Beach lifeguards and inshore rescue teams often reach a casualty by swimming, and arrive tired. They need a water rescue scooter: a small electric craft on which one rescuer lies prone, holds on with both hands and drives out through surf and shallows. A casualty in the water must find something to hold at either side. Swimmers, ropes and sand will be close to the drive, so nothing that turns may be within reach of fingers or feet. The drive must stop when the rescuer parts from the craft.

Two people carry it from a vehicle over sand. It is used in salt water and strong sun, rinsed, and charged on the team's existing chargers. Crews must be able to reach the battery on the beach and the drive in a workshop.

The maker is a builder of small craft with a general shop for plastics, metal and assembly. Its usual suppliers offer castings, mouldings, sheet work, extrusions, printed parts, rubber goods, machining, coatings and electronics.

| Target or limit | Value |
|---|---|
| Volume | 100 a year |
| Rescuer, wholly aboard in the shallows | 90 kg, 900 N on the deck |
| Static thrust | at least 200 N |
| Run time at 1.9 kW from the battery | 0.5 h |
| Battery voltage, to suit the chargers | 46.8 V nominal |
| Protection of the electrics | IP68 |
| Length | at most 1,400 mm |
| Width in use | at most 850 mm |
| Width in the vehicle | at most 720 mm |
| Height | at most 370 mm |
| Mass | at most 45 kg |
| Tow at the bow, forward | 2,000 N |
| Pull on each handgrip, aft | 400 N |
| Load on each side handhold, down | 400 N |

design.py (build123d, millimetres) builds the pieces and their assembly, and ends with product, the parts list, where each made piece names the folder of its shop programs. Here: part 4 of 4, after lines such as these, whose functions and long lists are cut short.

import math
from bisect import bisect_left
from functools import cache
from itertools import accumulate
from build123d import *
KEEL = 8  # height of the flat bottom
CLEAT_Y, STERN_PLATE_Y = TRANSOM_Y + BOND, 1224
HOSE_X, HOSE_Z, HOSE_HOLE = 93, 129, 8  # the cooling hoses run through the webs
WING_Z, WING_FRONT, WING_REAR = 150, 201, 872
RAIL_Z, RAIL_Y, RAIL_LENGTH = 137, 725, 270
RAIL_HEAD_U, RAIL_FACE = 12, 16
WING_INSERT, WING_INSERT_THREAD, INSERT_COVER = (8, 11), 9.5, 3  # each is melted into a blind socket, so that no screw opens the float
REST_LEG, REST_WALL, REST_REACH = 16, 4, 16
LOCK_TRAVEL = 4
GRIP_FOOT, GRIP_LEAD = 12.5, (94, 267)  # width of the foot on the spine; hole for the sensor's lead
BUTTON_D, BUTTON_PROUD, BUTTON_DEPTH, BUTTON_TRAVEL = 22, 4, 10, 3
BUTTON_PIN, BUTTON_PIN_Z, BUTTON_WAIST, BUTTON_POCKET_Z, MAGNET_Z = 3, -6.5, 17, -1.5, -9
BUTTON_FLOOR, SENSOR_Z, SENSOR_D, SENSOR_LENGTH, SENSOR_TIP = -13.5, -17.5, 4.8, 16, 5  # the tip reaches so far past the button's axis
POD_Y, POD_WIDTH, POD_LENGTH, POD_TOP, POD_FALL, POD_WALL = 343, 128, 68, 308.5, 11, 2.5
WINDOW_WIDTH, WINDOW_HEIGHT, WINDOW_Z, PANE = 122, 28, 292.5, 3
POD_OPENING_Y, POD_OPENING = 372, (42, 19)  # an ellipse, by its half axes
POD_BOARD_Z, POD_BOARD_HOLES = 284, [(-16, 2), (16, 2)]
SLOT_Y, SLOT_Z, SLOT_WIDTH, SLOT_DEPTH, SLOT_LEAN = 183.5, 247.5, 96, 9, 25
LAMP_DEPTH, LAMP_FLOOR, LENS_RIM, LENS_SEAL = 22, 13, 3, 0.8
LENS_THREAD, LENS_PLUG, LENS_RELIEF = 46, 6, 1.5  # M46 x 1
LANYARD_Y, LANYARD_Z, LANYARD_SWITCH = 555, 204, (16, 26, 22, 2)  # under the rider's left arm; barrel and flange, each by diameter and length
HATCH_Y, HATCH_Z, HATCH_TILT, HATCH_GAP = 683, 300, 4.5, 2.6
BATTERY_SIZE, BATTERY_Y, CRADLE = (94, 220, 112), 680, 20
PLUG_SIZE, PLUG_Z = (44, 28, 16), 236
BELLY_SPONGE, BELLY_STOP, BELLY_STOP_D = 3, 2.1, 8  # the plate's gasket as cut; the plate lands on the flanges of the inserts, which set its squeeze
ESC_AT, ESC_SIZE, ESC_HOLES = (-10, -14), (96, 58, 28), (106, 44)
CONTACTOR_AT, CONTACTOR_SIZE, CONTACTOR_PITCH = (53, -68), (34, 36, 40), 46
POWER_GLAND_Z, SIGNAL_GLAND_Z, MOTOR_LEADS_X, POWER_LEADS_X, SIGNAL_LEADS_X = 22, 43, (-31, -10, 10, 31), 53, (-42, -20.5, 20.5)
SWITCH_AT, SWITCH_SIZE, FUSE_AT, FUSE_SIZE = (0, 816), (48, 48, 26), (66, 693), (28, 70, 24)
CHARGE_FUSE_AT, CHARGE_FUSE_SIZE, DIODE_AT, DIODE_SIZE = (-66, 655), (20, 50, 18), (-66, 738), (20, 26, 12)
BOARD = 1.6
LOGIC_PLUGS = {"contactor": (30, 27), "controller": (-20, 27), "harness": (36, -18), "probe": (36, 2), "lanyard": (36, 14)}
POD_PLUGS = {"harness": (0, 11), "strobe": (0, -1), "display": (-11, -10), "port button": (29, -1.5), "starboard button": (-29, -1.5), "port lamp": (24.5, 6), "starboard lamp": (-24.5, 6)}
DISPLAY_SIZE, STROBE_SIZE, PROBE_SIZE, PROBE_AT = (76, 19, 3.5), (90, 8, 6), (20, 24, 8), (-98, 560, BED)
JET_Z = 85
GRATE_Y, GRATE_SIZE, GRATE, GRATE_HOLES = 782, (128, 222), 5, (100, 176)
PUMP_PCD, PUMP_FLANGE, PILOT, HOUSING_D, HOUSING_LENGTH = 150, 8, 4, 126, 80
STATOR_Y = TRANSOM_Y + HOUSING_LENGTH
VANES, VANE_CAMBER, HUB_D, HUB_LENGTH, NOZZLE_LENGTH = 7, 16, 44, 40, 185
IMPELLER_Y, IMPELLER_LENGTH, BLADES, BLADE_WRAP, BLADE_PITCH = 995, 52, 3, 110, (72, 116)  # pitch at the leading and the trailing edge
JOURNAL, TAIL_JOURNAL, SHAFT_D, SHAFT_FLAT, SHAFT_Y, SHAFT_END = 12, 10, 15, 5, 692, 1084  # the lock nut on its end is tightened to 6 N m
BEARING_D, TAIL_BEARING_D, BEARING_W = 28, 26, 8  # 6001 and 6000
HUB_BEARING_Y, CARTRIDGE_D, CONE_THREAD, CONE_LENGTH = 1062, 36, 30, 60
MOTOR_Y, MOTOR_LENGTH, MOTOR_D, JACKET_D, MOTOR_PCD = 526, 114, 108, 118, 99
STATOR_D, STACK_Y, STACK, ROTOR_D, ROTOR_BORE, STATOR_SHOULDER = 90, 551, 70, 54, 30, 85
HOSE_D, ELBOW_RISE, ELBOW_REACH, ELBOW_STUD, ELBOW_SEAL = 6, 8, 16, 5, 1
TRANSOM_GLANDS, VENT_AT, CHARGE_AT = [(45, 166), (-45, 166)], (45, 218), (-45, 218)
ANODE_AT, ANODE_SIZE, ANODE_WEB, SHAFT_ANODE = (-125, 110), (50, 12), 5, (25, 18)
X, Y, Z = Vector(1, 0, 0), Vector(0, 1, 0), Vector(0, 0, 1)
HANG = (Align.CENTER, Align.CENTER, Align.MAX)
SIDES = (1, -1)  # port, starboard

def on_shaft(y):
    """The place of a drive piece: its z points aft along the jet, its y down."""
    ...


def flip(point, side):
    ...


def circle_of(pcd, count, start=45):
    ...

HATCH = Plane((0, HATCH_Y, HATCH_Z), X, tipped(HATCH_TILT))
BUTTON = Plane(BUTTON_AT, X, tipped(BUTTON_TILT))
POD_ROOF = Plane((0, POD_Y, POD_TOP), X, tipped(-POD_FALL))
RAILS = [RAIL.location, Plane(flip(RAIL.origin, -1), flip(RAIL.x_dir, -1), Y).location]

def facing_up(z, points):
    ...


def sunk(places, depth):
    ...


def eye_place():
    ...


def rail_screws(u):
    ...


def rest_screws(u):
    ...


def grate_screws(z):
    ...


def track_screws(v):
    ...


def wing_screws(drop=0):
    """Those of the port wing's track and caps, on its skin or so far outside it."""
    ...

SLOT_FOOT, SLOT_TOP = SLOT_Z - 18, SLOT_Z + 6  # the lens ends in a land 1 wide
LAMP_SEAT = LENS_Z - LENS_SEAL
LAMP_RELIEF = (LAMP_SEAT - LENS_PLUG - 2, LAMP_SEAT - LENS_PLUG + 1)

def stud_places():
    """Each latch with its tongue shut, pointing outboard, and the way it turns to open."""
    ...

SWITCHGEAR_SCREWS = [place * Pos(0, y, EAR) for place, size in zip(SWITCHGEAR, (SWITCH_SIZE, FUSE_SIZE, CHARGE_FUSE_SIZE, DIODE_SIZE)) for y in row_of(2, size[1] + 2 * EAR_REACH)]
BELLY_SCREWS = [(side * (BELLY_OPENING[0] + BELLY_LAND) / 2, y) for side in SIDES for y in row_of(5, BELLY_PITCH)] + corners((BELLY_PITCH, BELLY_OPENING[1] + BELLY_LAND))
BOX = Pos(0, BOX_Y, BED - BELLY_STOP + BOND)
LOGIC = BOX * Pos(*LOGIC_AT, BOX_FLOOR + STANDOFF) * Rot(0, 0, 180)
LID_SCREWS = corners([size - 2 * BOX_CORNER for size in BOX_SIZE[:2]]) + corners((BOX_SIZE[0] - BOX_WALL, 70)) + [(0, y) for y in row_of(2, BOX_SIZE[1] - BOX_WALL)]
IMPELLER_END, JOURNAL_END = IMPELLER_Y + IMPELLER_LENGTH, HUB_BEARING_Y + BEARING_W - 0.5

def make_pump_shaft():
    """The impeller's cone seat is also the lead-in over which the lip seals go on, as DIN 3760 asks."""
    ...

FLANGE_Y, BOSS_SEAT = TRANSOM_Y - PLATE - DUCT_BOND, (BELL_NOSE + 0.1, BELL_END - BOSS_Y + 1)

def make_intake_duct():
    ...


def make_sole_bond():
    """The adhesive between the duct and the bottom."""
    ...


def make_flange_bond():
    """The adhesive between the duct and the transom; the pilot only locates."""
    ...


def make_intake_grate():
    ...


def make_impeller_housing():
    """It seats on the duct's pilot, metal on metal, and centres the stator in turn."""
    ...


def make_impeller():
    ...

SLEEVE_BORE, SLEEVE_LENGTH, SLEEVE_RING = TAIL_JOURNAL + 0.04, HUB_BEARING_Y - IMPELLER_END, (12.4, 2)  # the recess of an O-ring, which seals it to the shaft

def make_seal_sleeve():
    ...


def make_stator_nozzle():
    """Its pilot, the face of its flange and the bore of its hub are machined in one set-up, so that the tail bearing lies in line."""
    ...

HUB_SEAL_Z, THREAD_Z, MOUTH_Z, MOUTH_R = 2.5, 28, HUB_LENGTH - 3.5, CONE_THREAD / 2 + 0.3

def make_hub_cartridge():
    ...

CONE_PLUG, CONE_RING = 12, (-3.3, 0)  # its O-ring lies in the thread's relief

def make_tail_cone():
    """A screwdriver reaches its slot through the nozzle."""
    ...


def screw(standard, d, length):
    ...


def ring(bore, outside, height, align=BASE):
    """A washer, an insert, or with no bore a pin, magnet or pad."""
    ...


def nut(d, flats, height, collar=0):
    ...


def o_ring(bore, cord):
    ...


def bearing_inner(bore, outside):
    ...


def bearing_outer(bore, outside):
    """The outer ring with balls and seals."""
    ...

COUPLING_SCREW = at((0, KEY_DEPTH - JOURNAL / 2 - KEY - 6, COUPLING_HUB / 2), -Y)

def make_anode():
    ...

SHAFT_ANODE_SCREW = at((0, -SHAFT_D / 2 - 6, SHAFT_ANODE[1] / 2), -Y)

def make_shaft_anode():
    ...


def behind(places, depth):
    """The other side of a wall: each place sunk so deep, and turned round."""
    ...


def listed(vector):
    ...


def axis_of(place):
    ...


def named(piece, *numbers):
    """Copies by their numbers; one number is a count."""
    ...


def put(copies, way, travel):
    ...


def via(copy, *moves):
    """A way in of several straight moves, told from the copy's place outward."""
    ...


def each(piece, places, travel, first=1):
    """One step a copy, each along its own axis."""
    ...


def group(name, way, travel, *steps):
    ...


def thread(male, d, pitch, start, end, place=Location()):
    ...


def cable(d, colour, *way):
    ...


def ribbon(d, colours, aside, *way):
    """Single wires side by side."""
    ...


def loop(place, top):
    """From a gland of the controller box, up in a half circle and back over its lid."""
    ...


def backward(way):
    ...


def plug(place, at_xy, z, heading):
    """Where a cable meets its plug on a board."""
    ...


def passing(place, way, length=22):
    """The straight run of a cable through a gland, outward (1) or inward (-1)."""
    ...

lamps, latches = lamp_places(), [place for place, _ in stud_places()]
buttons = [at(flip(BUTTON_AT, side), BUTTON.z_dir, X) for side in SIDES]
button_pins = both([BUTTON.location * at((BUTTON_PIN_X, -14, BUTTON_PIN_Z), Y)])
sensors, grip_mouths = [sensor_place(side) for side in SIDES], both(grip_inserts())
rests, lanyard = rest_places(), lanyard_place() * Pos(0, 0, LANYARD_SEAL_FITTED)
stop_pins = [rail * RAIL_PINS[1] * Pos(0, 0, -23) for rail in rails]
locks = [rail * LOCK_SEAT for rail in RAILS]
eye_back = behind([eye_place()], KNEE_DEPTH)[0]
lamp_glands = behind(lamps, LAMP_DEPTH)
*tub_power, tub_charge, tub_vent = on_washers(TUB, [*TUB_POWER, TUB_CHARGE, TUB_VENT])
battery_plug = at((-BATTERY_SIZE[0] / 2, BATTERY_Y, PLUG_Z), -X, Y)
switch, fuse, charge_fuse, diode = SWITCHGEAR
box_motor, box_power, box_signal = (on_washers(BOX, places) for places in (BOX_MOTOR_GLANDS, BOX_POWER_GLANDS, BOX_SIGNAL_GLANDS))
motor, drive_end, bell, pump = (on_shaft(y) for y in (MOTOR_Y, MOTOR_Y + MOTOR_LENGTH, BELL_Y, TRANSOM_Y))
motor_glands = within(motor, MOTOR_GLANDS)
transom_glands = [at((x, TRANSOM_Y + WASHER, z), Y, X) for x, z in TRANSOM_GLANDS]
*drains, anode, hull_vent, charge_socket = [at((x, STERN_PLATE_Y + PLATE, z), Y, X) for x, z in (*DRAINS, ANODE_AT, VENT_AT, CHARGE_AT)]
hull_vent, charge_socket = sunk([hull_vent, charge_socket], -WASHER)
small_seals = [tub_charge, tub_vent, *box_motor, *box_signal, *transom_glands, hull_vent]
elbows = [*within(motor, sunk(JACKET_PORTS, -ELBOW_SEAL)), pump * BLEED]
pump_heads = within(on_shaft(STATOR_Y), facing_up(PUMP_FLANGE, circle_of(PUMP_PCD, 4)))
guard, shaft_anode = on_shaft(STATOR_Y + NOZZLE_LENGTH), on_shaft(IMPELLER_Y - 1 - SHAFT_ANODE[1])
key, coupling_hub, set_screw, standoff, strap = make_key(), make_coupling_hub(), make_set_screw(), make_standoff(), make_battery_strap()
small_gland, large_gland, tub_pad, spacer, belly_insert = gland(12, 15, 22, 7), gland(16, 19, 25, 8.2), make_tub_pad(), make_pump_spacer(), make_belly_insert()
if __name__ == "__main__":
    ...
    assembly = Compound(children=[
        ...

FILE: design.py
        on_shaft(SHAFT_Y) * make_pump_shaft(),  # Pump shaft-1
        Location() * make_intake_duct(),  # Intake duct-1
        Location() * make_sole_bond(),  # Sole bond-1
        on_shaft(FLANGE_Y) * make_flange_bond(),  # Flange bond-1
        Pos(0, GRATE_Y, KEEL - GRATE) * make_intake_grate(),  # Intake grate-1
        *[place * screw("ISO10642", 5, 18) for place in grate_screws(KEEL - GRATE)],  # Grate screw
        pump * make_impeller_housing(),  # Impeller housing-1
        anode * make_anode(),  # Anode-1
        anode * ring(5, 6, 8, HANG),  # Anode insert-1
        anode * Pos(0, 0, ANODE_WEB) * screw("ISO4762", 5, 12),  # Anode screw-1
        shaft_anode * make_shaft_anode(),  # Shaft anode-1
        shaft_anode * SHAFT_ANODE_SCREW * set_screw,  # Shaft anode screw-1
        on_shaft(IMPELLER_Y) * make_impeller(),  # Impeller-1
        on_shaft(IMPELLER_END) * make_seal_sleeve(),  # Seal sleeve-1
        on_shaft(IMPELLER_END + SLEEVE_RING[1] / 2) * o_ring(TAIL_JOURNAL, 1.5),  # Sleeve O-ring-1
        on_shaft(STATOR_Y) * make_stator_nozzle(),  # Stator nozzle-1
        on_shaft(STATOR_Y) * make_hub_cartridge(),  # Hub cartridge-1
        on_shaft(HUB_BEARING_Y) * bearing_inner(TAIL_JOURNAL, TAIL_BEARING_D),  # Tail bearing inner ring-1
        on_shaft(HUB_BEARING_Y) * bearing_outer(TAIL_JOURNAL, TAIL_BEARING_D),  # Tail bearing outer ring-1
        on_shaft(HUB_BEARING_Y + BEARING_W) * nut(8, 13, 6.8, 2.4),  # Shaft nut-1
        on_shaft(STATOR_Y + HUB_LENGTH) * make_tail_cone(),  # Tail cone-1
        on_shaft(STATOR_Y + HUB_LENGTH - 1.8) * o_ring(27, 2),  # Cone O-ring-1
        *[on_shaft(FLANGE_Y) * place * spacer for place in facing_up(0, circle_of(PUMP_PCD, 4))],  # Pump spacer
        *[place * ring(6.4, 18, 1.6) for place in pump_heads],  # Pump washer
        *[place * screw("ISO4762", 6, 110) for place in sunk(pump_heads, -1.6)],  # Pump bolt
    ])

    YELLOW, PAINTED, GREY, BLACK, STEEL, ANODISED = "#f8cc1c plastic", "#f8cc1c paint", "#5c5a59 plastic", "black plastic", "stainless steel", "anodised aluminium"
    MADE = [  # material, finish, pieces
        ("ASA", YELLOW, "Hull, Deck"),
        ("ASA", BLACK, "Stern shroud, Stern plate, Keel runner, Shroud cleat, Transom, Tunnel wall, Tunnel roof, Belly frame, Nose boss"),
        ("ASA", BLACK, "Stem knee, Stringer, Web, Motor saddle, Switch shelf"),
        ("ABS", BLACK, "Battery tub"),
        ("HDPE", GREY, "Port wing, Starboard wing"),
        ("foam", "white plastic", "Side foam, Bay foam, Stern foam"),  # closed-cell, 50 kg/m3
        ("foam", "black rubber", "Battery cradle, Hatch gasket, Belly gasket, Tub pad"),  # closed-cell EPDM sponge
        ("rubber EPDM", "black rubber", "Box gasket"),
        ("PA12", PAINTED, "Port front cap, Starboard front cap, Port rear cap, Starboard rear cap, Pod, Hatch"),
        ("PA12", BLACK, "Port grip, Starboard grip, Port spine post, Starboard spine post, Port gunwale post, Starboard gunwale post, Stator nozzle, Outlet guard"),
        ("PA12", BLACK, "Port lamp collar, Starboard lamp collar"),
        ("PA12", "black paint", "Coaming"),
        ("resin", "#4a4036 plastic", "Slot insert"),
        ("acrylic", BLACK, "Window, Status lens"),  # smoked, so that what is lit shines through
        ("acrylic", "#eee4d2 plastic", "Lamp lens"),
        ("acetal (POM)", BLACK, "Tail cone"),
        ("stainless steel 304", STEEL, "Button spring"),
        ("stainless steel 316", STEEL, "Tow eye, Eye plate, Latch tongue, Pump shaft, Rotor shaft, Seal sleeve, Drain socket"),
        ("aluminium 5052-H32", ANODISED, "Grip frame, Box lid, Bearing cap, Belly plate, Intake grate, Motor yoke, Bell collar"),
        ("aluminium 6061-T6", PAINTED, "Latch stud"),
        ("aluminium 6063-T6", ANODISED, "Wing rail, Wing track, Wing rest, Rail backing, Rest backing, Pump spacer"),
        ("aluminium 6061-T6", ANODISED, "Lamp body, Controller box, Motor housing, Water jacket, Front shield, Drive shield, Bell housing, Impeller housing, Hub cartridge"),
        ("aluminium A356", ANODISED, "Impeller, Intake duct"),
        ("FR4", "green plastic", "Logic board, Pod board, Lamp board"),
    ]
    STANDARD = {  # A4 stainless; screws in metal go in with medium thread lock, which also seals those of the rails
        "ISO4762 M3x6": "Lamp screw, Board screw", "ISO4762 M3x10": "Lid screw", "ISO4762 M4x8": "Gear screw", "ISO4762 M4x10": "Bearing cap screw",
        "ISO4762 M4x20": "Front shield screw", "ISO4762 M5x12": "Anode screw", "ISO4762 M5x20": "Bell screw",
        "ISO4762 M6x50": "Gunwale bolt", "ISO4762 M6x100": "Spine bolt", "ISO4762 M6x110": "Pump bolt", "ISO4762 M6x150": "Tie bolt",
        "ISO7380 M5x8": "Latch screw", "ISO7380 M5x12": "Wing screw", "ISO7380 M6x20": "Rest screw", "ISO4026 M4x6": "Coupling screw, Shaft anode screw",
        "ISO10642 M4x20": "Drive shield screw", "ISO10642 M5x12": "Belly screw", "ISO10642 M5x18": "Grate screw", "ISO10642 M6x35": "Rail screw",
        "TAPPING 4.2x13": "Guard screw, Switchgear screw", "TAPPING 2.9x9.5": "Pod board screw",
        "ISO4035 M10": "Eye collar nut", "ISO7040 M10": "Eye nut", "ISO7040 M8": "Shaft nut", "ISO2338 3x30": "Button pin",
    }
    BEARINGS = {"BEARING 6001": "Bearing inner ring, Bearing outer ring", "BEARING 6000": "Tail bearing inner ring, Tail bearing outer ring"}  # sealed, of 440C stainless
    FITTINGS = {
        "INSERT M5x8": "Anode insert", "INSERT M6x8": "Grip insert",
        "ORING 9x2": "Latch O-ring", "ORING 10x1.5": "Sleeve O-ring", "ORING 27x2": "Cone O-ring", "ORING 33x2": "Bell O-ring", "ORING 103x3": "Jacket O-ring",
        "GLAND M12": "Lamp gland, Charge gland, Box gland, Transom gland, Motor gland", "GLAND M16": "Tub power gland, Box power gland",
    }
    LANYARD, ADHESIVE = "magnetic lanyard stop switch M16 with key, two-pole, 60 V 1 A, IP68", "two-part polyurethane resin adhesive, gap-filling, cartridge 400 ml"
    ELASTIC = "elastic polyurethane marine adhesive, 50 Shore A, cartridge 300 ml"
    UNITS = [  # pieces, what is bought, material, finish, grams each, threads
        ("Battery", "lithium-ion battery 13S 46.8 V 23 Ah, sealed, with 100 A protection board, thermistors and keyed plug", "ABS", "blue plastic", 5980, []),
        ("Battery plug", "lithium-ion battery 13S 46.8 V 23 Ah, sealed, with 100 A protection board, thermistors and keyed plug", "PA6", BLACK, 35, []),
        ("Main switch", "battery main switch 60 V 150 A, sealed", "PA6", BLACK, 110, []),
        ("Main switch knob", "battery main switch 60 V 150 A, sealed", "PA6", "red plastic", 12, []),
        ("Fuse", "fuse 58 V 100 A in a sealed holder", "PA6", BLACK, 60, []),
        ("Charge fuse", "fuse 58 V 10 A in a sealed holder", "PA6", BLACK, 20, []),
        ("Charge diode", "ideal diode module 80 V 15 A, potted", "PA6", BLACK, 12, []),
        ("Contactor", "sealed contactor 60 V 100 A, coil 12 V 2 W", "PA6", BLACK, 120, []),
        ("Speed controller", "brushless speed controller 60 V 100 A, potted, with Hall input and overtemperature cut-out", "aluminium", ANODISED, 320, []),
        ("Motor stator", "frameless brushless motor 90 x 70, 48 V 2.4 kW, 100 rpm/V, with Hall sensors and thermistor", "electrical steel", "copper", 1900, []),
        ("Motor rotor", "frameless brushless motor 90 x 70, 48 V 2.4 kW, 100 rpm/V, with Hall sensors and thermistor", "steel", "blackened steel", 830, []),
        ("Coupling hub", "jaw coupling 30 x 56, bores 12 with keyways, 12 N m", "aluminium", "aluminium", 38, [thread(False, 4, 0.7, 1.4, -5.7, COUPLING_SCREW)]),
        ("Coupling spider", "jaw coupling 30 x 56, bores 12 with keyways, 12 N m", "TPU", "red rubber", 6, []),
        ("Key", "parallel key DIN6885 A 4 x 4 x 16, stainless", "stainless steel 316", STEEL, 1.9, []),
        ("Circlip", "shaft circlip DIN 471 12 x 1, groove 11.5 x 1.1, stainless", "stainless spring steel 301", STEEL, 0.5, []),
        ("Lip seal", "rotary shaft seal 15 x 26 x 7, type A, FKM, stainless spring", "rubber FKM", "black rubber", 5.5, []),
        ("Hose elbow", "swivel elbow fitting M5 with union nut, hose 6 x 4, stainless", "stainless steel 316", STEEL, 7, [thread(True, 5, 0.8, 0, -ELBOW_STUD)]),
        ("Elbow seal", "flat sealing ring for M5, 5.1 x 8 x 1, nylon", "PA6", "white plastic", 0.1, []),
        ("Stop pin", "grooved pin ISO 8740 4 x 26, stainless", "stainless steel 316", STEEL, 2.6, []),
        ("Anode", "zinc disc anode 50 x 12", "zinc", "zinc", 150, []),
        ("Shaft anode", "zinc collar anode 25 x 18, for a shaft of 15", "zinc", "zinc", 37, [thread(False, 4, 0.7, -1, -6, SHAFT_ANODE_SCREW)]),
        ("Button magnet", "samarium-cobalt magnet 6 x 10", "steel", "nickel", 2.4, []),
        ("Port bond", ADHESIVE, "resin", YELLOW, 65, []),
        ("Starboard bond", ADHESIVE, "resin", YELLOW, 65, []),
        ("Sole bond", ELASTIC, "rubber PU", "black rubber", 15, []),
        ("Flange bond", ELASTIC, "rubber PU", "black rubber", 7, []),
        ("Drain plug", "screw plug DIN908 M12x1.5, stainless, hexagon socket 6", "stainless steel 316", STEEL, 13.4, [thread(True, 12, 1.5, -1.5, -12)]),
        ("Drain seal", "flat sealing ring DIN 7603 12 x 15.5 x 1.5, nylon", "PA6", "white plastic", 0.1, []),
        ("Lanyard seal", "flat sealing washer 16 x 22 x 3, EPDM", "rubber EPDM", "black rubber", 0.6, []),
        ("Socket seal", "flat sealing washer 22 x 28 x 1.5, EPDM", "rubber EPDM", "black rubber", 0.4, []),
        ("Gland seal", "flat sealing washer 12 x 16 x 1.5, EPDM", "rubber EPDM", "black rubber", 0.2, []),
        ("Power gland seal", "flat sealing washer 16 x 20 x 1.5, EPDM", "rubber EPDM", "black rubber", 0.2, []),
        ("Lens seal", "flat sealing washer 46 x 51 x 1, EPDM", "rubber EPDM", "black rubber", 0.4, []),
        ("Vent", "pressure vent M12 x 1.5 with membrane, IP68", "PA6", BLACK, 3, [thread(True, 12, 1.5, 0, -10)]),
        ("Tub nut", "thin panel nut M12x1.5, hexagon 15, 2.8 thick, brass", "brass", "nickel", 2.3, [thread(False, 12, 1.5, 0, 2.8)]),
        ("Tub power gland nut", "thin panel nut M16x1.5, hexagon 19, 2.8 thick, brass", "brass", "nickel", 3, [thread(False, 16, 1.5, 0, 2.8)]),
        ("Socket nut", "thin panel nut M22x1.5, hexagon 27, 3 thick, brass", "brass", "nickel", 7, [thread(False, 22, 1.5, 0, 3)]),
        ("Lanyard nut", "thin panel nut M16x1.5, hexagon 22, 3 thick, brass", "brass", "nickel", 5, [thread(False, 16, 1.5, 0, 3)]),
        ("Lanyard switch", LANYARD, "PA6", BLACK, 15, [thread(True, 16, 1.5, 0, -LANYARD_SWITCH[1])]),
        ("Lanyard key", LANYARD, "PA6", "red plastic", 5, []),
        ("Charge socket", "charge socket M22, 60 V 10 A, IP68, with cap", "PA6", BLACK, 25, [thread(True, 22, 1.5, 0, -22)]),
        ("Standoff", "male-female hexagon standoff M3 x 8 + 6, 5.5 across flats, brass", "brass", "brass", 1.8, [thread(True, 3, 0.5, -0.75, -6), thread(False, 3, 0.5, 8, 2)]),
        ("Wing insert", "blind heat-set insert M5, 8 x 11, knurled, for polyolefins, stainless", "stainless steel 316", STEEL, 2.9, [thread(False, 5, 0.8, 0, -WING_INSERT_THREAD)]),
        ("Belly insert", "flanged heat-set insert M5, 6 x 8, flange 8 x 2.1, knurled, stainless", "stainless steel 316", STEEL, 1.1, [thread(False, 5, 0.8, BELLY_STOP, -8)]),
        ("Wing plug", "spin-weld plug 10, HDPE", "HDPE", GREY, 0.7, []),
        ("Battery strap", "hook-and-loop cinch strap 25 x 500", "fabric", "black fabric", 12, []),
        ("Lock body", "index plunger M8x1, pin 4, travel 4, no rest position, stainless", "stainless steel 316", STEEL, 6, [thread(True, 8, 1, -1, -15)]),
        ("Lock pin", "index plunger M8x1, pin 4, travel 4, no rest position, stainless", "stainless steel 316", BLACK, 6, []),
        ("Latch washer", "large or penny washer ISO7093 M5, 15 x 1, stainless", "stainless steel 316", STEEL, 1.2, []),
        ("Pump washer", "large or penny washer ISO7093 M6, 18 x 1.6, stainless", "stainless steel 316", STEEL, 2.8, []),
        ("Button sensor", "linear Hall sensor 4.8 x 16, 170 mT, potted, 5 V 6 mA, IP68", "PA6", BLACK, 1, []),
        ("Display", "OLED display module 256 x 64, 76 x 19, 5 V 0.3 W, I2C", "glass", BLACK, 9, []),
        ("Strobe", "LED strobe bar 12 V 2 W, potted", "PC", "white plastic", 8, []),
        ("Leak probe", "water leak probe 5 V 1 mA, potted", "PA6", BLACK, 8, []),
    ]
    pieces = {name: {"folder": name.lower().replace(" ", "_"), "material": material, "finish": finish} for material, finish, names in MADE for name in names.split(", ")}
    pieces |= {f"{name} button": {"folder": "button", "material": "ABS", "finish": colour} for name, colour in (("Run", "#d8402a plastic"), ("Speed", "#f5a800 plastic"))}
    pieces |= {name: {"bought": what, "material": "stainless steel 316", "finish": STEEL} for what, names in STANDARD.items() for name in names.split(", ")}
    pieces |= {name: {"bought": what, "material": "stainless steel 420", "finish": STEEL} for what, names in BEARINGS.items() for name in names.split(", ")}
    pieces |= {name: {"bought": what} for what, names in FITTINGS.items() for name in names.split(", ")}
    pieces |= {name: {"bought": what, "material": material, "finish": finish, "grams": grams, "threads": threads} for name, what, material, finish, grams, threads in UNITS}
    pieces["Battery strap"]["flexible"] = True
    pieces["Hub cartridge"]["threads"] = [thread(False, CONE_THREAD, 1.5, THREAD_Z, MOUTH_Z)]
    pieces["Tail cone"]["threads"] = [thread(True, CONE_THREAD, 1.5, CONE_RING[0], -CONE_PLUG)]
    pieces["Lamp body"]["threads"] = [thread(False, LENS_THREAD, 1, LAMP_SEAT, LAMP_RELIEF[1])]
    pieces["Lamp lens"]["threads"] = [thread(True, LENS_THREAD, 1, -LENS_RELIEF, -LENS_PLUG)]

    HANDS = ("Port", "Starboard")
    on_track, on_wing = len(track_screws(0)), len(wing_screws())
    of_wing = lambda piece, k: named(piece, 2 * on_wing)[(k - 1) * on_wing : k * on_wing]
    bodies = {
        "hull": ["Hull-1"],
        "impeller": ["Impeller-1", "Pump shaft-1", "Rotor shaft-1", "Motor rotor-1", "Seal sleeve-1", "Shaft nut-1", "Circlip-1", "Coupling spider-1", "Tail bearing inner ring-1",
                     "Sleeve O-ring-1", "Shaft anode-1", "Shaft anode screw-1", *named("Bearing inner ring", 3), *named("Key", 2), *named("Coupling hub", 2), *named("Coupling screw", 2)],
        "speed button": ["Speed button-1", "Button magnet-1"],
        "run button": ["Run button-1", "Button magnet-2"],
        "main switch": ["Main switch knob-1"],
        "lanyard key": ["Lanyard key-1"],
        "hatch": ["Hatch-1"],
        **{f"latch {k}": [f"Latch {part}-{k}" for part in ("stud", "O-ring", "tongue", "washer", "screw")] for k in range(1, 5)},
    }
    joints = [
        {"name": "impeller", "type": "hinge", "on": "hull", "moves": "impeller", "at": [0, IMPELLER_Y, JET_Z], "axis": [0, -1, 0]},
        {"name": "main switch", "type": "hinge", "on": "hull", "moves": "main switch", "at": listed(switch.position), "axis": axis_of(switch), "range": [0, 90], "holds_by": ["Main switch-1", "Main switch knob-1"]},
        {"name": "lanyard key", "type": "slide", "on": "hull", "moves": "lanyard key", "at": listed(lanyard.position), "axis": axis_of(lanyard), "range": [0, 40], "comes_out": True, "holds_by": ["Lanyard switch-1", "Lanyard key-1"]},
        {"name": "hatch", "type": "slide", "on": "hull", "moves": "hatch", "at": listed(HATCH.origin), "axis": listed(HATCH.z_dir), "range": [0, 120], "comes_out": True, "holds_by": "hand", "after": {f"latch {k}": 90 for k in range(1, 5)}},
    ]
    stops, springs = [], []
    for k, (place, turn) in enumerate(stud_places(), 1):
        joints.append({"name": f"latch {k}", "type": "hinge", "on": "hatch", "moves": f"latch {k}", "at": listed(place.position), "axis": listed(HATCH.z_dir * turn), "range": [0, 90], "holds_by": [f"Latch O-ring-{k}", "Hatch-1"]})
        stops += [{"joint": f"latch {k}", "at": angle, "between": [f"Latch tongue-{k}", "Hatch-1"]} for angle in (0, 90)]
    for k, (hand, job, place) in enumerate(zip(HANDS, ("speed", "run"), buttons), 1):
        wing, lock, knob = f"{hand.lower()} wing", f"{hand.lower()} lock", f"{job} button"
        bodies[wing] = [f"{hand} wing-1", f"{hand} front cap-1", f"{hand} rear cap-1", f"Wing track-{k}", f"Lock body-{k}", f"Wing plug-{k}", *of_wing("Wing insert", k), *of_wing("Wing screw", k)]
        bodies[lock] = [f"Lock pin-{k}"]
        joints += [
            {"name": knob, "type": "slide", "on": "hull", "moves": knob, "at": listed(place.position), "axis": listed(-BUTTON.z_dir), "range": [0, BUTTON_TRAVEL]},
            {"name": wing, "type": "slide", "on": "hull", "moves": wing, "at": listed(RAILS[k - 1].position), "axis": [0, 1, 0], "range": [0, WING_REAR - WING_FRONT], "comes_out": True, "after": {lock: LOCK_TRAVEL}, "holds_by": [f"Lock pin-{k}", f"Wing rail-{k}"]},
            {"name": lock, "type": "slide", "on": wing, "moves": lock, "at": listed(locks[k - 1].position), "axis": axis_of(locks[k - 1]), "range": [0, LOCK_TRAVEL]},
        ]
        stops += [{"joint": knob, "at": end, "between": [f"{job.title()} button-1", f"Button pin-{k}"]} for end in (0, BUTTON_TRAVEL)]
        stops.append({"joint": wing, "at": 0, "between": [f"Wing track-{k}", f"Stop pin-{k}"]})
        springs.append({"copy": f"Button spring-{k}", "from": ["hull", listed((place * Pos(0, 0, BUTTON_FLOOR)).position)], "to": [knob, listed((place * Pos(0, 0, BUTTON_POCKET_Z)).position)]})

    bonds, lamp_collars = ([f"{hand} {piece}-1" for hand in HANDS] for piece in ("bond", "lamp collar"))
    GLUED = {
        "Hull-1": [*bonds, "Stem knee-1", "Transom-1", "Stern plate-1", "Sole bond-1", "Belly frame-1", "Motor saddle-1", "Leak probe-1", *named("Keel runner", 2), *named("Stringer", 2),
                   *named("Web", 4), *named("Tunnel wall", 2), *named("Side foam", 2), *named("Bay foam", 4), *named("Rail backing", 2), *named("Rest backing", 2)],
        "Deck-1": [*bonds, "Transom-1", "Coaming-1", "Pod-1", "Slot insert-1", "Nose boss-1", *named("Web", 4), *lamp_collars, *named("Lamp body", 2), *named("Wing rail", 2)],
        "Stern shroud-1": [*bonds, "Shroud cleat-1", "Stern plate-1"],
        "Intake duct-1": ["Sole bond-1", "Flange bond-1"],
        "Transom-1": ["Shroud cleat-1", "Flange bond-1", "Tunnel roof-1", *named("Tunnel wall", 2), *named("Stringer", 2)],
        "Stern plate-1": ["Tunnel roof-1", *named("Tunnel wall", 2), *named("Drain socket", 2)],
        "Battery tub-1": ["Coaming-1", "Battery cradle-1", "Switch shelf-1", *named("Battery strap", 2)], "Stem knee-1": ["Belly frame-1"],
        **{f"Stringer-{k}": [f"Tub pad-{k}", *named("Web", 2 * k - 1, 2 * k)] for k in (1, 2)}, **{f"Rail backing-{k}": named("Web", 2 * k - 1, 2 * k) for k in (1, 2)},
        **{f"Tunnel wall-{k}": ["Tunnel roof-1", f"Stern foam-{k}"] for k in (1, 2)}, **{f"Lamp body-{k}": [collar] for k, collar in enumerate(lamp_collars, 1)},
        "Pod-1": ["Window-1", *named("Status lens", 3)],
        "Window-1": ["Display-1"], "Slot insert-1": ["Strobe-1"], "Coaming-1": ["Hatch gasket-1"],
        "Port grip-1": ["Button sensor-1", "Button pin-1"], "Starboard grip-1": ["Button sensor-2", "Button pin-2"], "Speed button-1": ["Button magnet-1"], "Run button-1": ["Button magnet-2"],
        "Motor housing-1": ["Motor stator-1"], "Rotor shaft-1": ["Motor rotor-1"], "Stator nozzle-1": ["Hub cartridge-1"], "Bell housing-1": ["Bell collar-1"], "Belly plate-1": ["Controller box-1"],
    }
    BEDDED = {"Deck-1": [*[f"{hand} grip-1" for hand in HANDS], *named("Wing rest", 2)], "Hull-1": named("Eye collar nut", 2)}
    MELTED_IN = {
        "Stern plate-1": ["Anode insert-1"], "Belly frame-1": named("Belly insert", len(BELLY_SCREWS)),
        "Port grip-1": named("Grip insert", 1, 2), "Starboard grip-1": named("Grip insert", 3, 4), **{f"{hand} wing-1": of_wing("Wing insert", k) for k, hand in enumerate(HANDS, 1)},
    }
    PRESSED = {
        "Wing rail-1": ["Stop pin-1"], "Wing rail-2": ["Stop pin-2"], "Rotor shaft-1": named("Bearing inner ring", 1, 2), "Pump shaft-1": ["Bearing inner ring-3"],
        "Bell housing-1": named("Lip seal", 1, 2), "Hub cartridge-1": ["Lip seal-3"],
    }
    TIED = {"Battery-1": named("Battery strap", 2)}
    SPUN_IN = {f"{hand} wing-1": [f"Wing plug-{k}"] for k, hand in enumerate(HANDS, 1)}
    tables = (("glue", GLUED), ("glue", BEDDED), ("press", MELTED_IN), ("press", PRESSED), ("tie", TIED), ("weld", SPUN_IN))
    joins = [[a, b, kind] for kind, table in tables for a, others in table.items() for b in others]

    bearing = lambda k: [f"Bearing inner ring-{k}", f"Bearing outer ring-{k}"]
    rotor_steps = [put("Rotor shaft-1", Z, 0), put("Motor rotor-1", -Y, 100), put(bearing(1), -Y, 20), put(bearing(2), Y, 50), put("Key-1", Z, 20)]
    motor_steps = [
        put("Motor housing-1", Z, 0), put("Motor stator-1", -Y, 120), put(named("Jacket O-ring", 2), -Y, 110), put("Water jacket-1", -Y, 130), put("Drive shield-1", Y, 20),
        put(named("Drive shield screw", 4), Y, 30), *group("rotor", -Y, 170, *rotor_steps), put("Front shield-1", -Y, 30), put(named("Motor gland", 4), -Y, 20), put("Motor yoke-1", -Y, 40),
        put(named("Front shield screw", 4), -Y, 30), *each("Elbow seal", elbows[:2], 15), *each("Hose elbow", elbows[:2], 15), put("Coupling hub-1", Y, 40), put("Coupling screw-1", Z, 15), put("Coupling spider-1", Y, 20),
    ]
    shaft_steps = [put("Pump shaft-1", Z, 0), put(bearing(3), -Y, 50), {"put": ["Circlip-1"], "in_place": "opened"}, put("Key-2", Z, 20)]
    bell_steps = [
        put("Bell housing-1", Z, 0), put("Bell collar-1", Y, 110), put("Lip seal-1", -Y, 110), put("Lip seal-2", -Y, 100), put("Bell O-ring-1", Y, 20), *group("shaft", -Y, 450, *shaft_steps),
        put("Bearing cap-1", -Y, 90), put(named("Bearing cap screw", 4), -Y, 90), put("Coupling hub-2", -Y, 80), put("Coupling screw-2", Z, 40),
    ]
    stator_steps = [put("Stator nozzle-1", Z, 0), *group("cartridge", -Y, 60, put("Hub cartridge-1", Z, 0), put("Lip seal-3", Y, 50), put(["Tail bearing inner ring-1", "Tail bearing outer ring-1"], Y, 40))]
    drive_steps = [  # built and leak-tested on the bench
        put("Intake duct-1", Z, 0), *group("shaft line", -Y, 430, *bell_steps), put(named("Bell screw", 4), -Y, 100), *group("motor", -Y, 60, *motor_steps), put(named("Tie bolt", 4), -Y, 170),
        {"put": ["Flange bond-1"], "in_place": "poured"},
        put("Transom-1", Y, 130), put(named("Gland seal", len(small_seals))[-3:-1], Y, 20), put(named("Transom gland", 2), Y, 20), put("Shaft anode-1", Y, 120), put("Shaft anode screw-1", Z, 15),
        *group("pump housing", Y, 130, put("Impeller housing-1", Z, 0), put("Hose elbow-3", Z, 15)), put("Impeller-1", Y, 100), put("Sleeve O-ring-1", Y, 50), put("Seal sleeve-1", Y, 50),
        put(named("Pump spacer", 4), Y, 110), *group("stator", Y, 50, *stator_steps), put(named("Pump washer", 4), Y, 190), put(named("Pump bolt", 4), Y, 300), put("Shaft nut-1", Y, 180),
        *group("cone", Y, 170, put("Tail cone-1", Z, 0), put("Cone O-ring-1", -Y, 20)), put("Outlet guard-1", Y, 20), put(named("Guard screw", 4), Y, 25),
    ]
    box_steps = [
        put("Belly plate-1", Z, 0), put("Controller box-1", Z, 20), put(["Speed controller-1", "Contactor-1", *named("Standoff", 4)], Z, 70), put(named("Gear screw", 6), Z, 70), put("Logic board-1", Z, 70),
        put(named("Board screw", 4), Z, 70), *each("Gland seal", box_motor + box_signal, 20, 3), *each("Power gland seal", box_power, 20, 3), *each("Box gland", box_motor + box_signal, 20), *each("Box power gland", box_power, 20),
        put("Box gasket-1", Z, 20), put("Box lid-1", Z, 20), put(named("Lid screw", len(LID_SCREWS)), Z, 20),
    ]
    inside = lambda copy, place: via(copy, Plane(place).z_dir * 15, Z * 130)
    tub_steps = [
        put("Battery tub-1", Z, 0), put("Battery cradle-1", Z, 130), *each("Power gland seal", tub_power, 20), *each("Gland seal", [tub_charge, tub_vent], 20),
        put("Switch shelf-1", Z, 100), *each("Tub power gland", tub_power, 20), *each("Charge gland", [tub_charge], 20), *each("Vent", [tub_vent], 20),
        *[inside(f"Tub power gland nut-{k}", place) for k, place in enumerate(behind(tub_power, 0), 1)], *[inside(f"Tub nut-{k}", place) for k, place in enumerate(behind([tub_charge, tub_vent], 0), 1)],
        put(["Main switch-1", "Main switch knob-1"], Z, 90), put(["Fuse-1", "Charge fuse-1", "Charge diode-1"], Z, 90), put(named("Switchgear screw", len(SWITCHGEAR_SCREWS)), Z, 90),
        put(["Battery-1", "Battery plug-1"], Z, 130), {"put": named("Battery strap", 2), "in_place": "tied"},
    ]
    pod_steps = [put("Pod-1", Z, 0), put("Window-1", -Y, 20), *[via(lens, POD_ROOF.z_dir * -4, Z * -45) for lens in named("Status lens", 3)], via("Display-1", Y * 4, Z * -40)]
    deck_steps = [put("Deck-1", Z, 0)]

    for k, (hand, job) in enumerate(zip(HANDS, ("Speed", "Run")), 1):
        up, out = BUTTON.z_dir, axis_of(lamps[k - 1])
        deck_steps += group(
            f"grip {k}", Z, 100, put(f"{hand} grip-1", Z, 0), put(named("Grip insert", 2 * k - 1, 2 * k), -Z, 40), put(f"Button sensor-{k}", axis_of(sensors[k - 1]), 50), put(f"Button spring-{k}", up, 30),
            *group(f"button {k}", up, 30, put(f"{job} button-1", Z, 0), put(f"Button magnet-{k}", -up, 20)), put(f"Button pin-{k}", axis_of(button_pins[k - 1]), 45))
        deck_steps.append(via(lamp_collars[k - 1], Vector(out) * -30, Z * -80))
        deck_steps += group(
            f"lamp {k}", out, 60, put(f"Lamp body-{k}", Z, 0), put(f"Lamp gland-{k}", -Vector(out), 20), put(f"Lamp board-{k}", out, 20), put(named("Lamp screw", 2 * k - 1, 2 * k), out, 25),
            put(f"Lens seal-{k}", out, 20), put(f"Lamp lens-{k}", out, 20))
        deck_steps.append(put([f"{hand} spine post-1", f"{hand} gunwale post-1"], -Z, 200))
    deck_steps += [
        put("Lanyard seal-1", axis_of(lanyard), 20), put(["Lanyard switch-1", "Lanyard key-1"], axis_of(lanyard), 40), *[via(copy, Plane(lanyard).z_dir * -30, Z * -110) for copy in ("Lanyard seal-2", "Lanyard nut-1")],
        put("Grip frame-1", -Z, 90), put(named("Spine bolt", 2) + named("Gunwale bolt", 2), -Z, 180), *group("pod", Z, 60, *pod_steps),
        put("Pod board-1", -Z, 200), put(named("Pod board screw", 2), -Z, 200), put("Slot insert-1", -Z, 150), put("Strobe-1", -Z, 130), put("Nose boss-1", -Y, 30),
        put("Coaming-1", -Z, 230), put("Hatch gasket-1", HATCH.z_dir, 40), put("Hatch-1", HATCH.z_dir, 50),
    ]
    for k in range(1, 5):
        deck_steps += group(f"stud {k}", HATCH.z_dir, 40, put(f"Latch stud-{k}", Z, 0), put(f"Latch O-ring-{k}", -HATCH.z_dir, 20))
    deck_steps += [*[put(named(f"Latch {part}", 4), -HATCH.z_dir, 210) for part in ("tongue", "washer", "screw")], *group("tub", -Z, 170, *tub_steps)]
    plate_steps = [
        put("Stern plate-1", Z, 0), put([*named("Drain socket", 2), "Anode insert-1", "Socket seal-1", f"Gland seal-{len(small_seals)}"], Y, 20), put([*named("Drain seal", 2), "Charge socket-1", "Vent-2"], Y, 40),
        put("Socket nut-1", -Y, 30),
    ]
    order = [
        put("Hull-1", Z, 0), put(named("Keel runner", 2), -Z, 20), *group("belly frame", Z, 150, put("Belly frame-1", Z, 0), put(named("Belly insert", len(BELLY_SCREWS)), -Z, 20)), put("Stem knee-1", Z, 150),
        put(named("Eye collar nut", 2), axis_of(eye_place()), 20), put("Tow eye-1", axis_of(eye_place()), 70), put("Eye plate-1", axis_of(eye_back), 80), put(named("Eye nut", 2), axis_of(eye_back), 80),
        put(["Motor saddle-1", "Leak probe-1"], Z, 150), {"put": ["Sole bond-1"], "in_place": "poured"}, *group("drive", Z, 150, *drive_steps), put("Intake grate-1", -Z, 20), put(named("Grate screw", 4), -Z, 30),
        put(named("Stringer", 2), Z, 170), put(named("Web", 4), Z, 170), put(named("Tub pad", 2), Z, 30), *[via(bar, Y * -230, Z * 60) for bar in named("Rail backing", 2)],
        *[via(f"Rest backing-{k}", Plane(place).x_dir * -10, Z * 60) for k, place in enumerate(rests, 1)], put(named("Side foam", 2) + named("Bay foam", 4), Z, 200),
        put(named("Tunnel wall", 2), Z, 190), put("Tunnel roof-1", Z, 160), put(named("Stern foam", 2), Z, 300), put("Shroud cleat-1", Z, 200), *group("stern plate", Y, 50, *plate_steps),
        *group("deck", Z, 220, *deck_steps), put("Stern shroud-1", Z, 220), *[{"put": [bond], "in_place": "poured"} for bond in bonds],
        *[step for k, place in enumerate(RAILS, 1) for step in group(f"rail {k}", Plane(place).x_dir, 30, put(f"Wing rail-{k}", Z, 0), put(f"Stop pin-{k}", axis_of(stop_pins[k - 1]), 35))],
        *each("Rail screw", rail_screws(RAIL_FACE), 45), *[put(f"Wing rest-{k}", Plane(place).x_dir, 30) for k, place in enumerate(rests, 1)], *each("Rest screw", rest_screws(REST_WALL), 30),
        put("Belly gasket-1", -Z, 20), *group("controller", -Z, 90, *box_steps), put(named("Belly screw", len(BELLY_SCREWS)), -Z, 25),
        put([*named("Drain plug", 2), "Anode-1"], Y, 20), put("Anode screw-1", Y, 25),
    ]
    for k, hand in enumerate(HANDS, 1):
        down, inserts, screws = axis_of(locks[k - 1]), of_wing("Wing insert", k), of_wing("Wing screw", k)
        order += group(
            f"wing {k}", Y, 700, put(f"{hand} wing-1", Z, 0), put([*inserts[:on_track], f"Wing plug-{k}"], down, 50), put(inserts[on_track:], -Z, 40), put(f"Wing track-{k}", down, 60), put(screws[:on_track], down, 60),
            put([f"{hand} front cap-1"], -Y, 40), put([f"{hand} rear cap-1"], Y, 40), put(screws[on_track:], -Z, 40))
        order.append(put([f"Lock body-{k}", f"Lock pin-{k}"], down, 40))

    pod_board, OUT, IN, LOOP_Z = Pos(0, POD_OPENING_Y, POD_BOARD_Z), 1, -1, 100
    on_logic = lambda name, heading: plug(LOGIC, LOGIC_PLUGS[name], BOARD, heading)
    under_pod = lambda name, heading: plug(pod_board, POD_PLUGS[name], 0, heading)
    in_box = lambda x, y, z, heading: plug(BOX, (x, y), z, heading)
    on_unit = lambda place, size, end, way: ((place * Pos(0, end * size[1] / 2, size[2] / 2 + 2)).position, Plane(place).y_dir * end * way)
    power_run = lambda k, side: [*passing(tub_power[k], OUT, 25), ((side * 38, 435, 155), (side * 0.2, -0.5, -1)), ((side * POWER_LEADS_X, 370, LOOP_Z), -Y), *backward(loop(box_power[k], LOOP_Z))]
    hose_lane = lambda k, side: [*passing(transom_glands[k], IN), (flip((TRANSOM_GLANDS[0][0], FLANGE_Y - 10, TRANSOM_GLANDS[0][1]), side), -Y), (flip((80, 900, 163), side), flip((0.6, -0.8, -0.15), side)),
                                 ((side * HOSE_X, 860, 146), (0, -0.8, -0.6)), *[((side * HOSE_X, y, HOSE_Z), -Y) for y in (815, 500)], ((side * 80, 475, 107), (-side * 0.6, 0, -1)),
                                 ((elbows[k].position.X + side * ELBOW_RISE, 500, JET_Z), Y), elbow_end(k, IN)]
    elbow_end = lambda k, way: ((elbows[k] * Pos(ELBOW_REACH, 0, ELBOW_RISE)).position, Plane(elbows[k]).x_dir * way)
    plug_x, plug_reach, esc_face = battery_plug.position.X - PLUG_SIZE[2] / 2, PLUG_SIZE[0] / 2, ESC_AT[1] - ESC_SIZE[1] / 2
    # Supply rails
    #   46.8 V, 40 A at 220 N of thrust and 75 A peak: battery, main switch, 100 A fuse, contactor, speed controller; 16 mm2 leads.
    #     The main switch is the isolator for service and transport, and stays on while the craft stands ready, at 0.4 mA.
    #   12 V, 1 A: the logic board's converter, tapped at the contactor through a slow 2 A fuse; contactor coil, lamps and strobe.
    #   5 V, 0.15 A: the logic board's regulator; microcontroller, display, status lamps, button sensors and leak probe.
    # Drivers and inputs
    #   Motor: the speed controller, by three 10 mm2 phase leads; Hall sensors and thermistor by a six-core lead.
    #   Start: the lanyard's key turns the converter on. The logic board precharges the speed controller through 100 ohms, and closes the contactor at 90 % of the pack's voltage.
    #   Stop: the second pole of the lanyard switch lies in the contactor's coil line, and cuts the drive without the microcontroller.
    #   Run and speed sensors, lamps, strobe and display: the pod board, and from there the twelve-core harness to the logic board.
    #   Charging: the stern socket, through a diode that keeps its pins dead and the 10 A fuse, to the battery's protection board.
    # Leads end on the faces of bought units and on the boards' sockets; their lugs and plug housings are not drawn
    cables = [
        cable(8, "red", ((plug_x, BATTERY_Y + plug_reach, PLUG_Z), Y), ((-60, 778, 220), (0, 1, -0.25)), on_unit(switch, SWITCH_SIZE, 1, IN)),  # battery to main switch
        cable(8, "red", on_unit(switch, SWITCH_SIZE, -1, OUT), ((FUSE_AT[0], 772, 208), -Y), on_unit(fuse, FUSE_SIZE, 1, IN)),  # main switch to fuse
        cable(8, "red", on_unit(fuse, FUSE_SIZE, -1, OUT), ((60, 590, 207), (-0.25, -1, 0)), *power_run(0, 1), in_box(POWER_LEADS_X, CONTACTOR_AT[1] - CONTACTOR_SIZE[1] / 2, POWER_GLAND_Z, Y)),  # fuse to contactor
        cable(8, "red", in_box(64, -50, 26, Y), in_box(38, -23, 26, -X)),  # contactor to speed controller
        cable(8, "black", ((plug_x, BATTERY_Y - plug_reach, PLUG_Z), -Y), ((plug_x, 580, 212), -Y), *power_run(1, -1), in_box(-50, esc_face, POWER_GLAND_Z, Y)),  # battery minus
        *[cable(d, colour, in_box(x, esc_face, POWER_GLAND_Z, -Y), *loop(box_gland, LOOP_Z), ((x, 420, LOOP_Z), Y), *passing(motor_gland, IN), ((motor_gland * Pos(0, 0, MOTOR_Y + 2 - STACK_Y)).position, Y))
          for d, colour, x, box_gland, motor_gland in zip((6.5, 6.5, 6.5, 4.5), ("blue", "yellow", "orange", "grey"), MOTOR_LEADS_X, box_motor, motor_glands)],  # phases and sensors
        cable(4, "grey", in_box(36, -60, 42, -X), in_box(10, -25, 42, (-1, 1.2, 0)), in_box(-26, 22, 40, (-0.4, 1, -0.3)), on_logic("contactor", -Z)),  # supply tap, coil and precharge
        cable(4, "grey", in_box(20, 15, 32, Y), on_logic("controller", -Z)),  # return, throttle and telemetry
        cable(5.5, "black", on_logic("harness", Z), in_box(-42, 52, SIGNAL_GLAND_Z, -Y), *loop(box_signal[0], 125), ((-25, 320, 165), (0.2, 1, 0.8)), under_pod("harness", Z)),
        cable(3.5, "grey", on_logic("probe", Z), in_box(-33, 30, 50, -Y), *loop(box_signal[1], 86), ((-90, 450, 80), (-0.2, 1, -0.2)), (Vector(PROBE_AT) + Z * PROBE_SIZE[2], -Z)),
        cable(4.5, "red", on_logic("lanyard", Z), in_box(-15, 32, 48, (1, -0.8, 0)), in_box(20.5, -25, 50, -Y), *loop(box_signal[2], 90), ((80, 430, 170), (0.3, 1, 0.6)), ((115, 495, 201), (0.7, 0.7, 0.1)),
              ((lanyard * Pos(0, 0, -LANYARD_SWITCH[1])).position, Plane(lanyard).z_dir)),
        cable(5, "black", ((charge_socket * Pos(0, 0, -32)).position, -Y), ((CHARGE_AT[0], FLANGE_Y, CHARGE_AT[1]), -Y), *passing(tub_charge, IN), on_unit(diode, DIODE_SIZE, 1, IN)),  # charging
        cable(5, "black", on_unit(diode, DIODE_SIZE, -1, OUT), on_unit(charge_fuse, CHARGE_FUSE_SIZE, 1, IN)),
        cable(5, "black", on_unit(charge_fuse, CHARGE_FUSE_SIZE, -1, OUT), ((-76, 611, 220), (-0.55, 0, 0.83)), ((-86, 630, PLUG_Z), Y), ((-86, 657, PLUG_Z), Y), ((plug_x - PLUG_SIZE[2] / 2, BATTERY_Y, PLUG_Z), X)),
        cable(2.5, "green", ((anode * Pos(ANODE_SIZE[0] / 2, 0, ANODE_WEB)).position, X), ((-80, 1241, 114), (1, 0, 0.4)), ((-68, 1227, 122), (0, -1, 0.3)), ((-67, 1110, 138), -Y),
              ((pump_heads[2] * Pos(-6.5, 0, 1.6)).position, -Y)),  # bonds the anode to a pump bolt, and so to duct, housing and grate
        *ribbon(1.8, ("red", "black"), X, under_pod("strobe", -Z), ((0, 310, 222), -Y), ((0, SLOT_Y + STROBE_SIZE[1] / 2, SLOT_FOOT - 3), -Y)),
        cable(2, "grey", ((12, POD_Y + PANE + 2, WINDOW_Z - DISPLAY_SIZE[1] / 2), (0, 1, -1)), ((12, 360, 270), -Z), ((0, 361, 257), -X), under_pod("display", Z)),
        cable(HOSE_D, "blue", elbow_end(2, OUT), *hose_lane(0, 1)),
        cable(HOSE_D, "blue", *backward(hose_lane(1, -1)), passing(transom_glands[1], OUT, 40)[1]),
    ]
    for hand, side, sensor, lamp, lamp_gland in zip(("port", "starboard"), SIDES, sensors, lamps, lamp_glands):
        sensor_way = [under_pod(f"{hand} button", -Z), (flip((70, 305, 240), side), flip((0.5, -1, 0), side)), *[(flip((*GRIP_LEAD, z), side), Z) for z in (260, sensor.position.Z - 6)],
                      ((sensor * Pos(0, 0, SENSOR_LENGTH / 2)).position, -Plane(sensor).z_dir)]
        cables += [
            *ribbon(1.1, ("red", "white", "black"), Plane(sensor).z_dir.cross(Z), *sensor_way),
            cable(4, "black", under_pod(f"{hand} lamp", -Z), (flip((70, 320, 195), side), flip((0.4, -1, -0.7), side)), *passing(lamp_gland, IN), ((lamp * Pos(0, 0, -LAMP_FLOOR)).position, Plane(lamp).z_dir)),
        ]

    RIDER = 90  # kg: a whole adult, who lies on the deck in the shallows; under way the water bears half of him, and the casualty, who holds on to a wing
    product = {
        "name": "water rescue scooter",
        "yearly": 100,
        "pieces": pieces,
        "bodies": bodies,
        "joins": joins,
        "joints": joints,
        "stops": stops,
        "springs": springs,
        "drives": [{"joint": "impeller", "by": ["Motor stator-1", "Motor rotor-1"], "rated": 6, "peak": 9.5, "speed": 22800}],  # the peak is what the controller's 100 A give
        "tools": [{"on": "Deck-1", "at": [0, HATCH_Y, 321], "payload_kg": RIDER}],
        "cables": cables,
        "order": order,
        "show": [
            {"light": True, "seconds": 0.4},
            {"move": {"run button": BUTTON_TRAVEL}, "seconds": 0.3},
            {"move": {"impeller": 720, "speed button": BUTTON_TRAVEL}, "seconds": 1, "steady": True},
            {"move": {"impeller": 2160, "speed button": 0}, "seconds": 1, "steady": True},
            {"move": {"run button": 0, "lanyard key": 40}, "seconds": 0.4},
            {"move": {"port lock": LOCK_TRAVEL, "starboard lock": LOCK_TRAVEL}, "seconds": 0.3},
            {"move": {"port wing": RAIL_LENGTH, "starboard wing": RAIL_LENGTH}, "seconds": 1.2},
            {"move": {f"latch {k}": 90 for k in range(1, 5)}, "seconds": 0.5},
            {"move": {"hatch": 120}, "seconds": 0.6},
            {"move": {"main switch": 90}, "seconds": 0.4},
        ],
        "carries": [{"on": ["Deck-1"], "newtons": 10 * RIDER}],
        "spec": {
            "grams": 37300,
            "volts": 46.8, "watts": 1900, "ip": 68, "run_hours": 0.5,
            "loads": [{"on": "Tow eye-1", "newtons": 2000, "way": [0, -1, 0]}, *[{"on": f"{hand} grip-1", "newtons": 400, "way": [0, 1, 0]} for hand in HANDS],
                      *[{"on": f"{hand} wing-1", "newtons": 400, "way": [0, 0, -1], "at": [side * 335, 600, 174]} for hand, side in zip(HANDS, SIDES)]],
            "flows": [{"of": "water", "bar": 0.5, "in": [0, GRATE_Y, KEEL + 2], "out": [0, STERN_PLATE_Y, JET_Z], "bore": 20}],
        },
    }
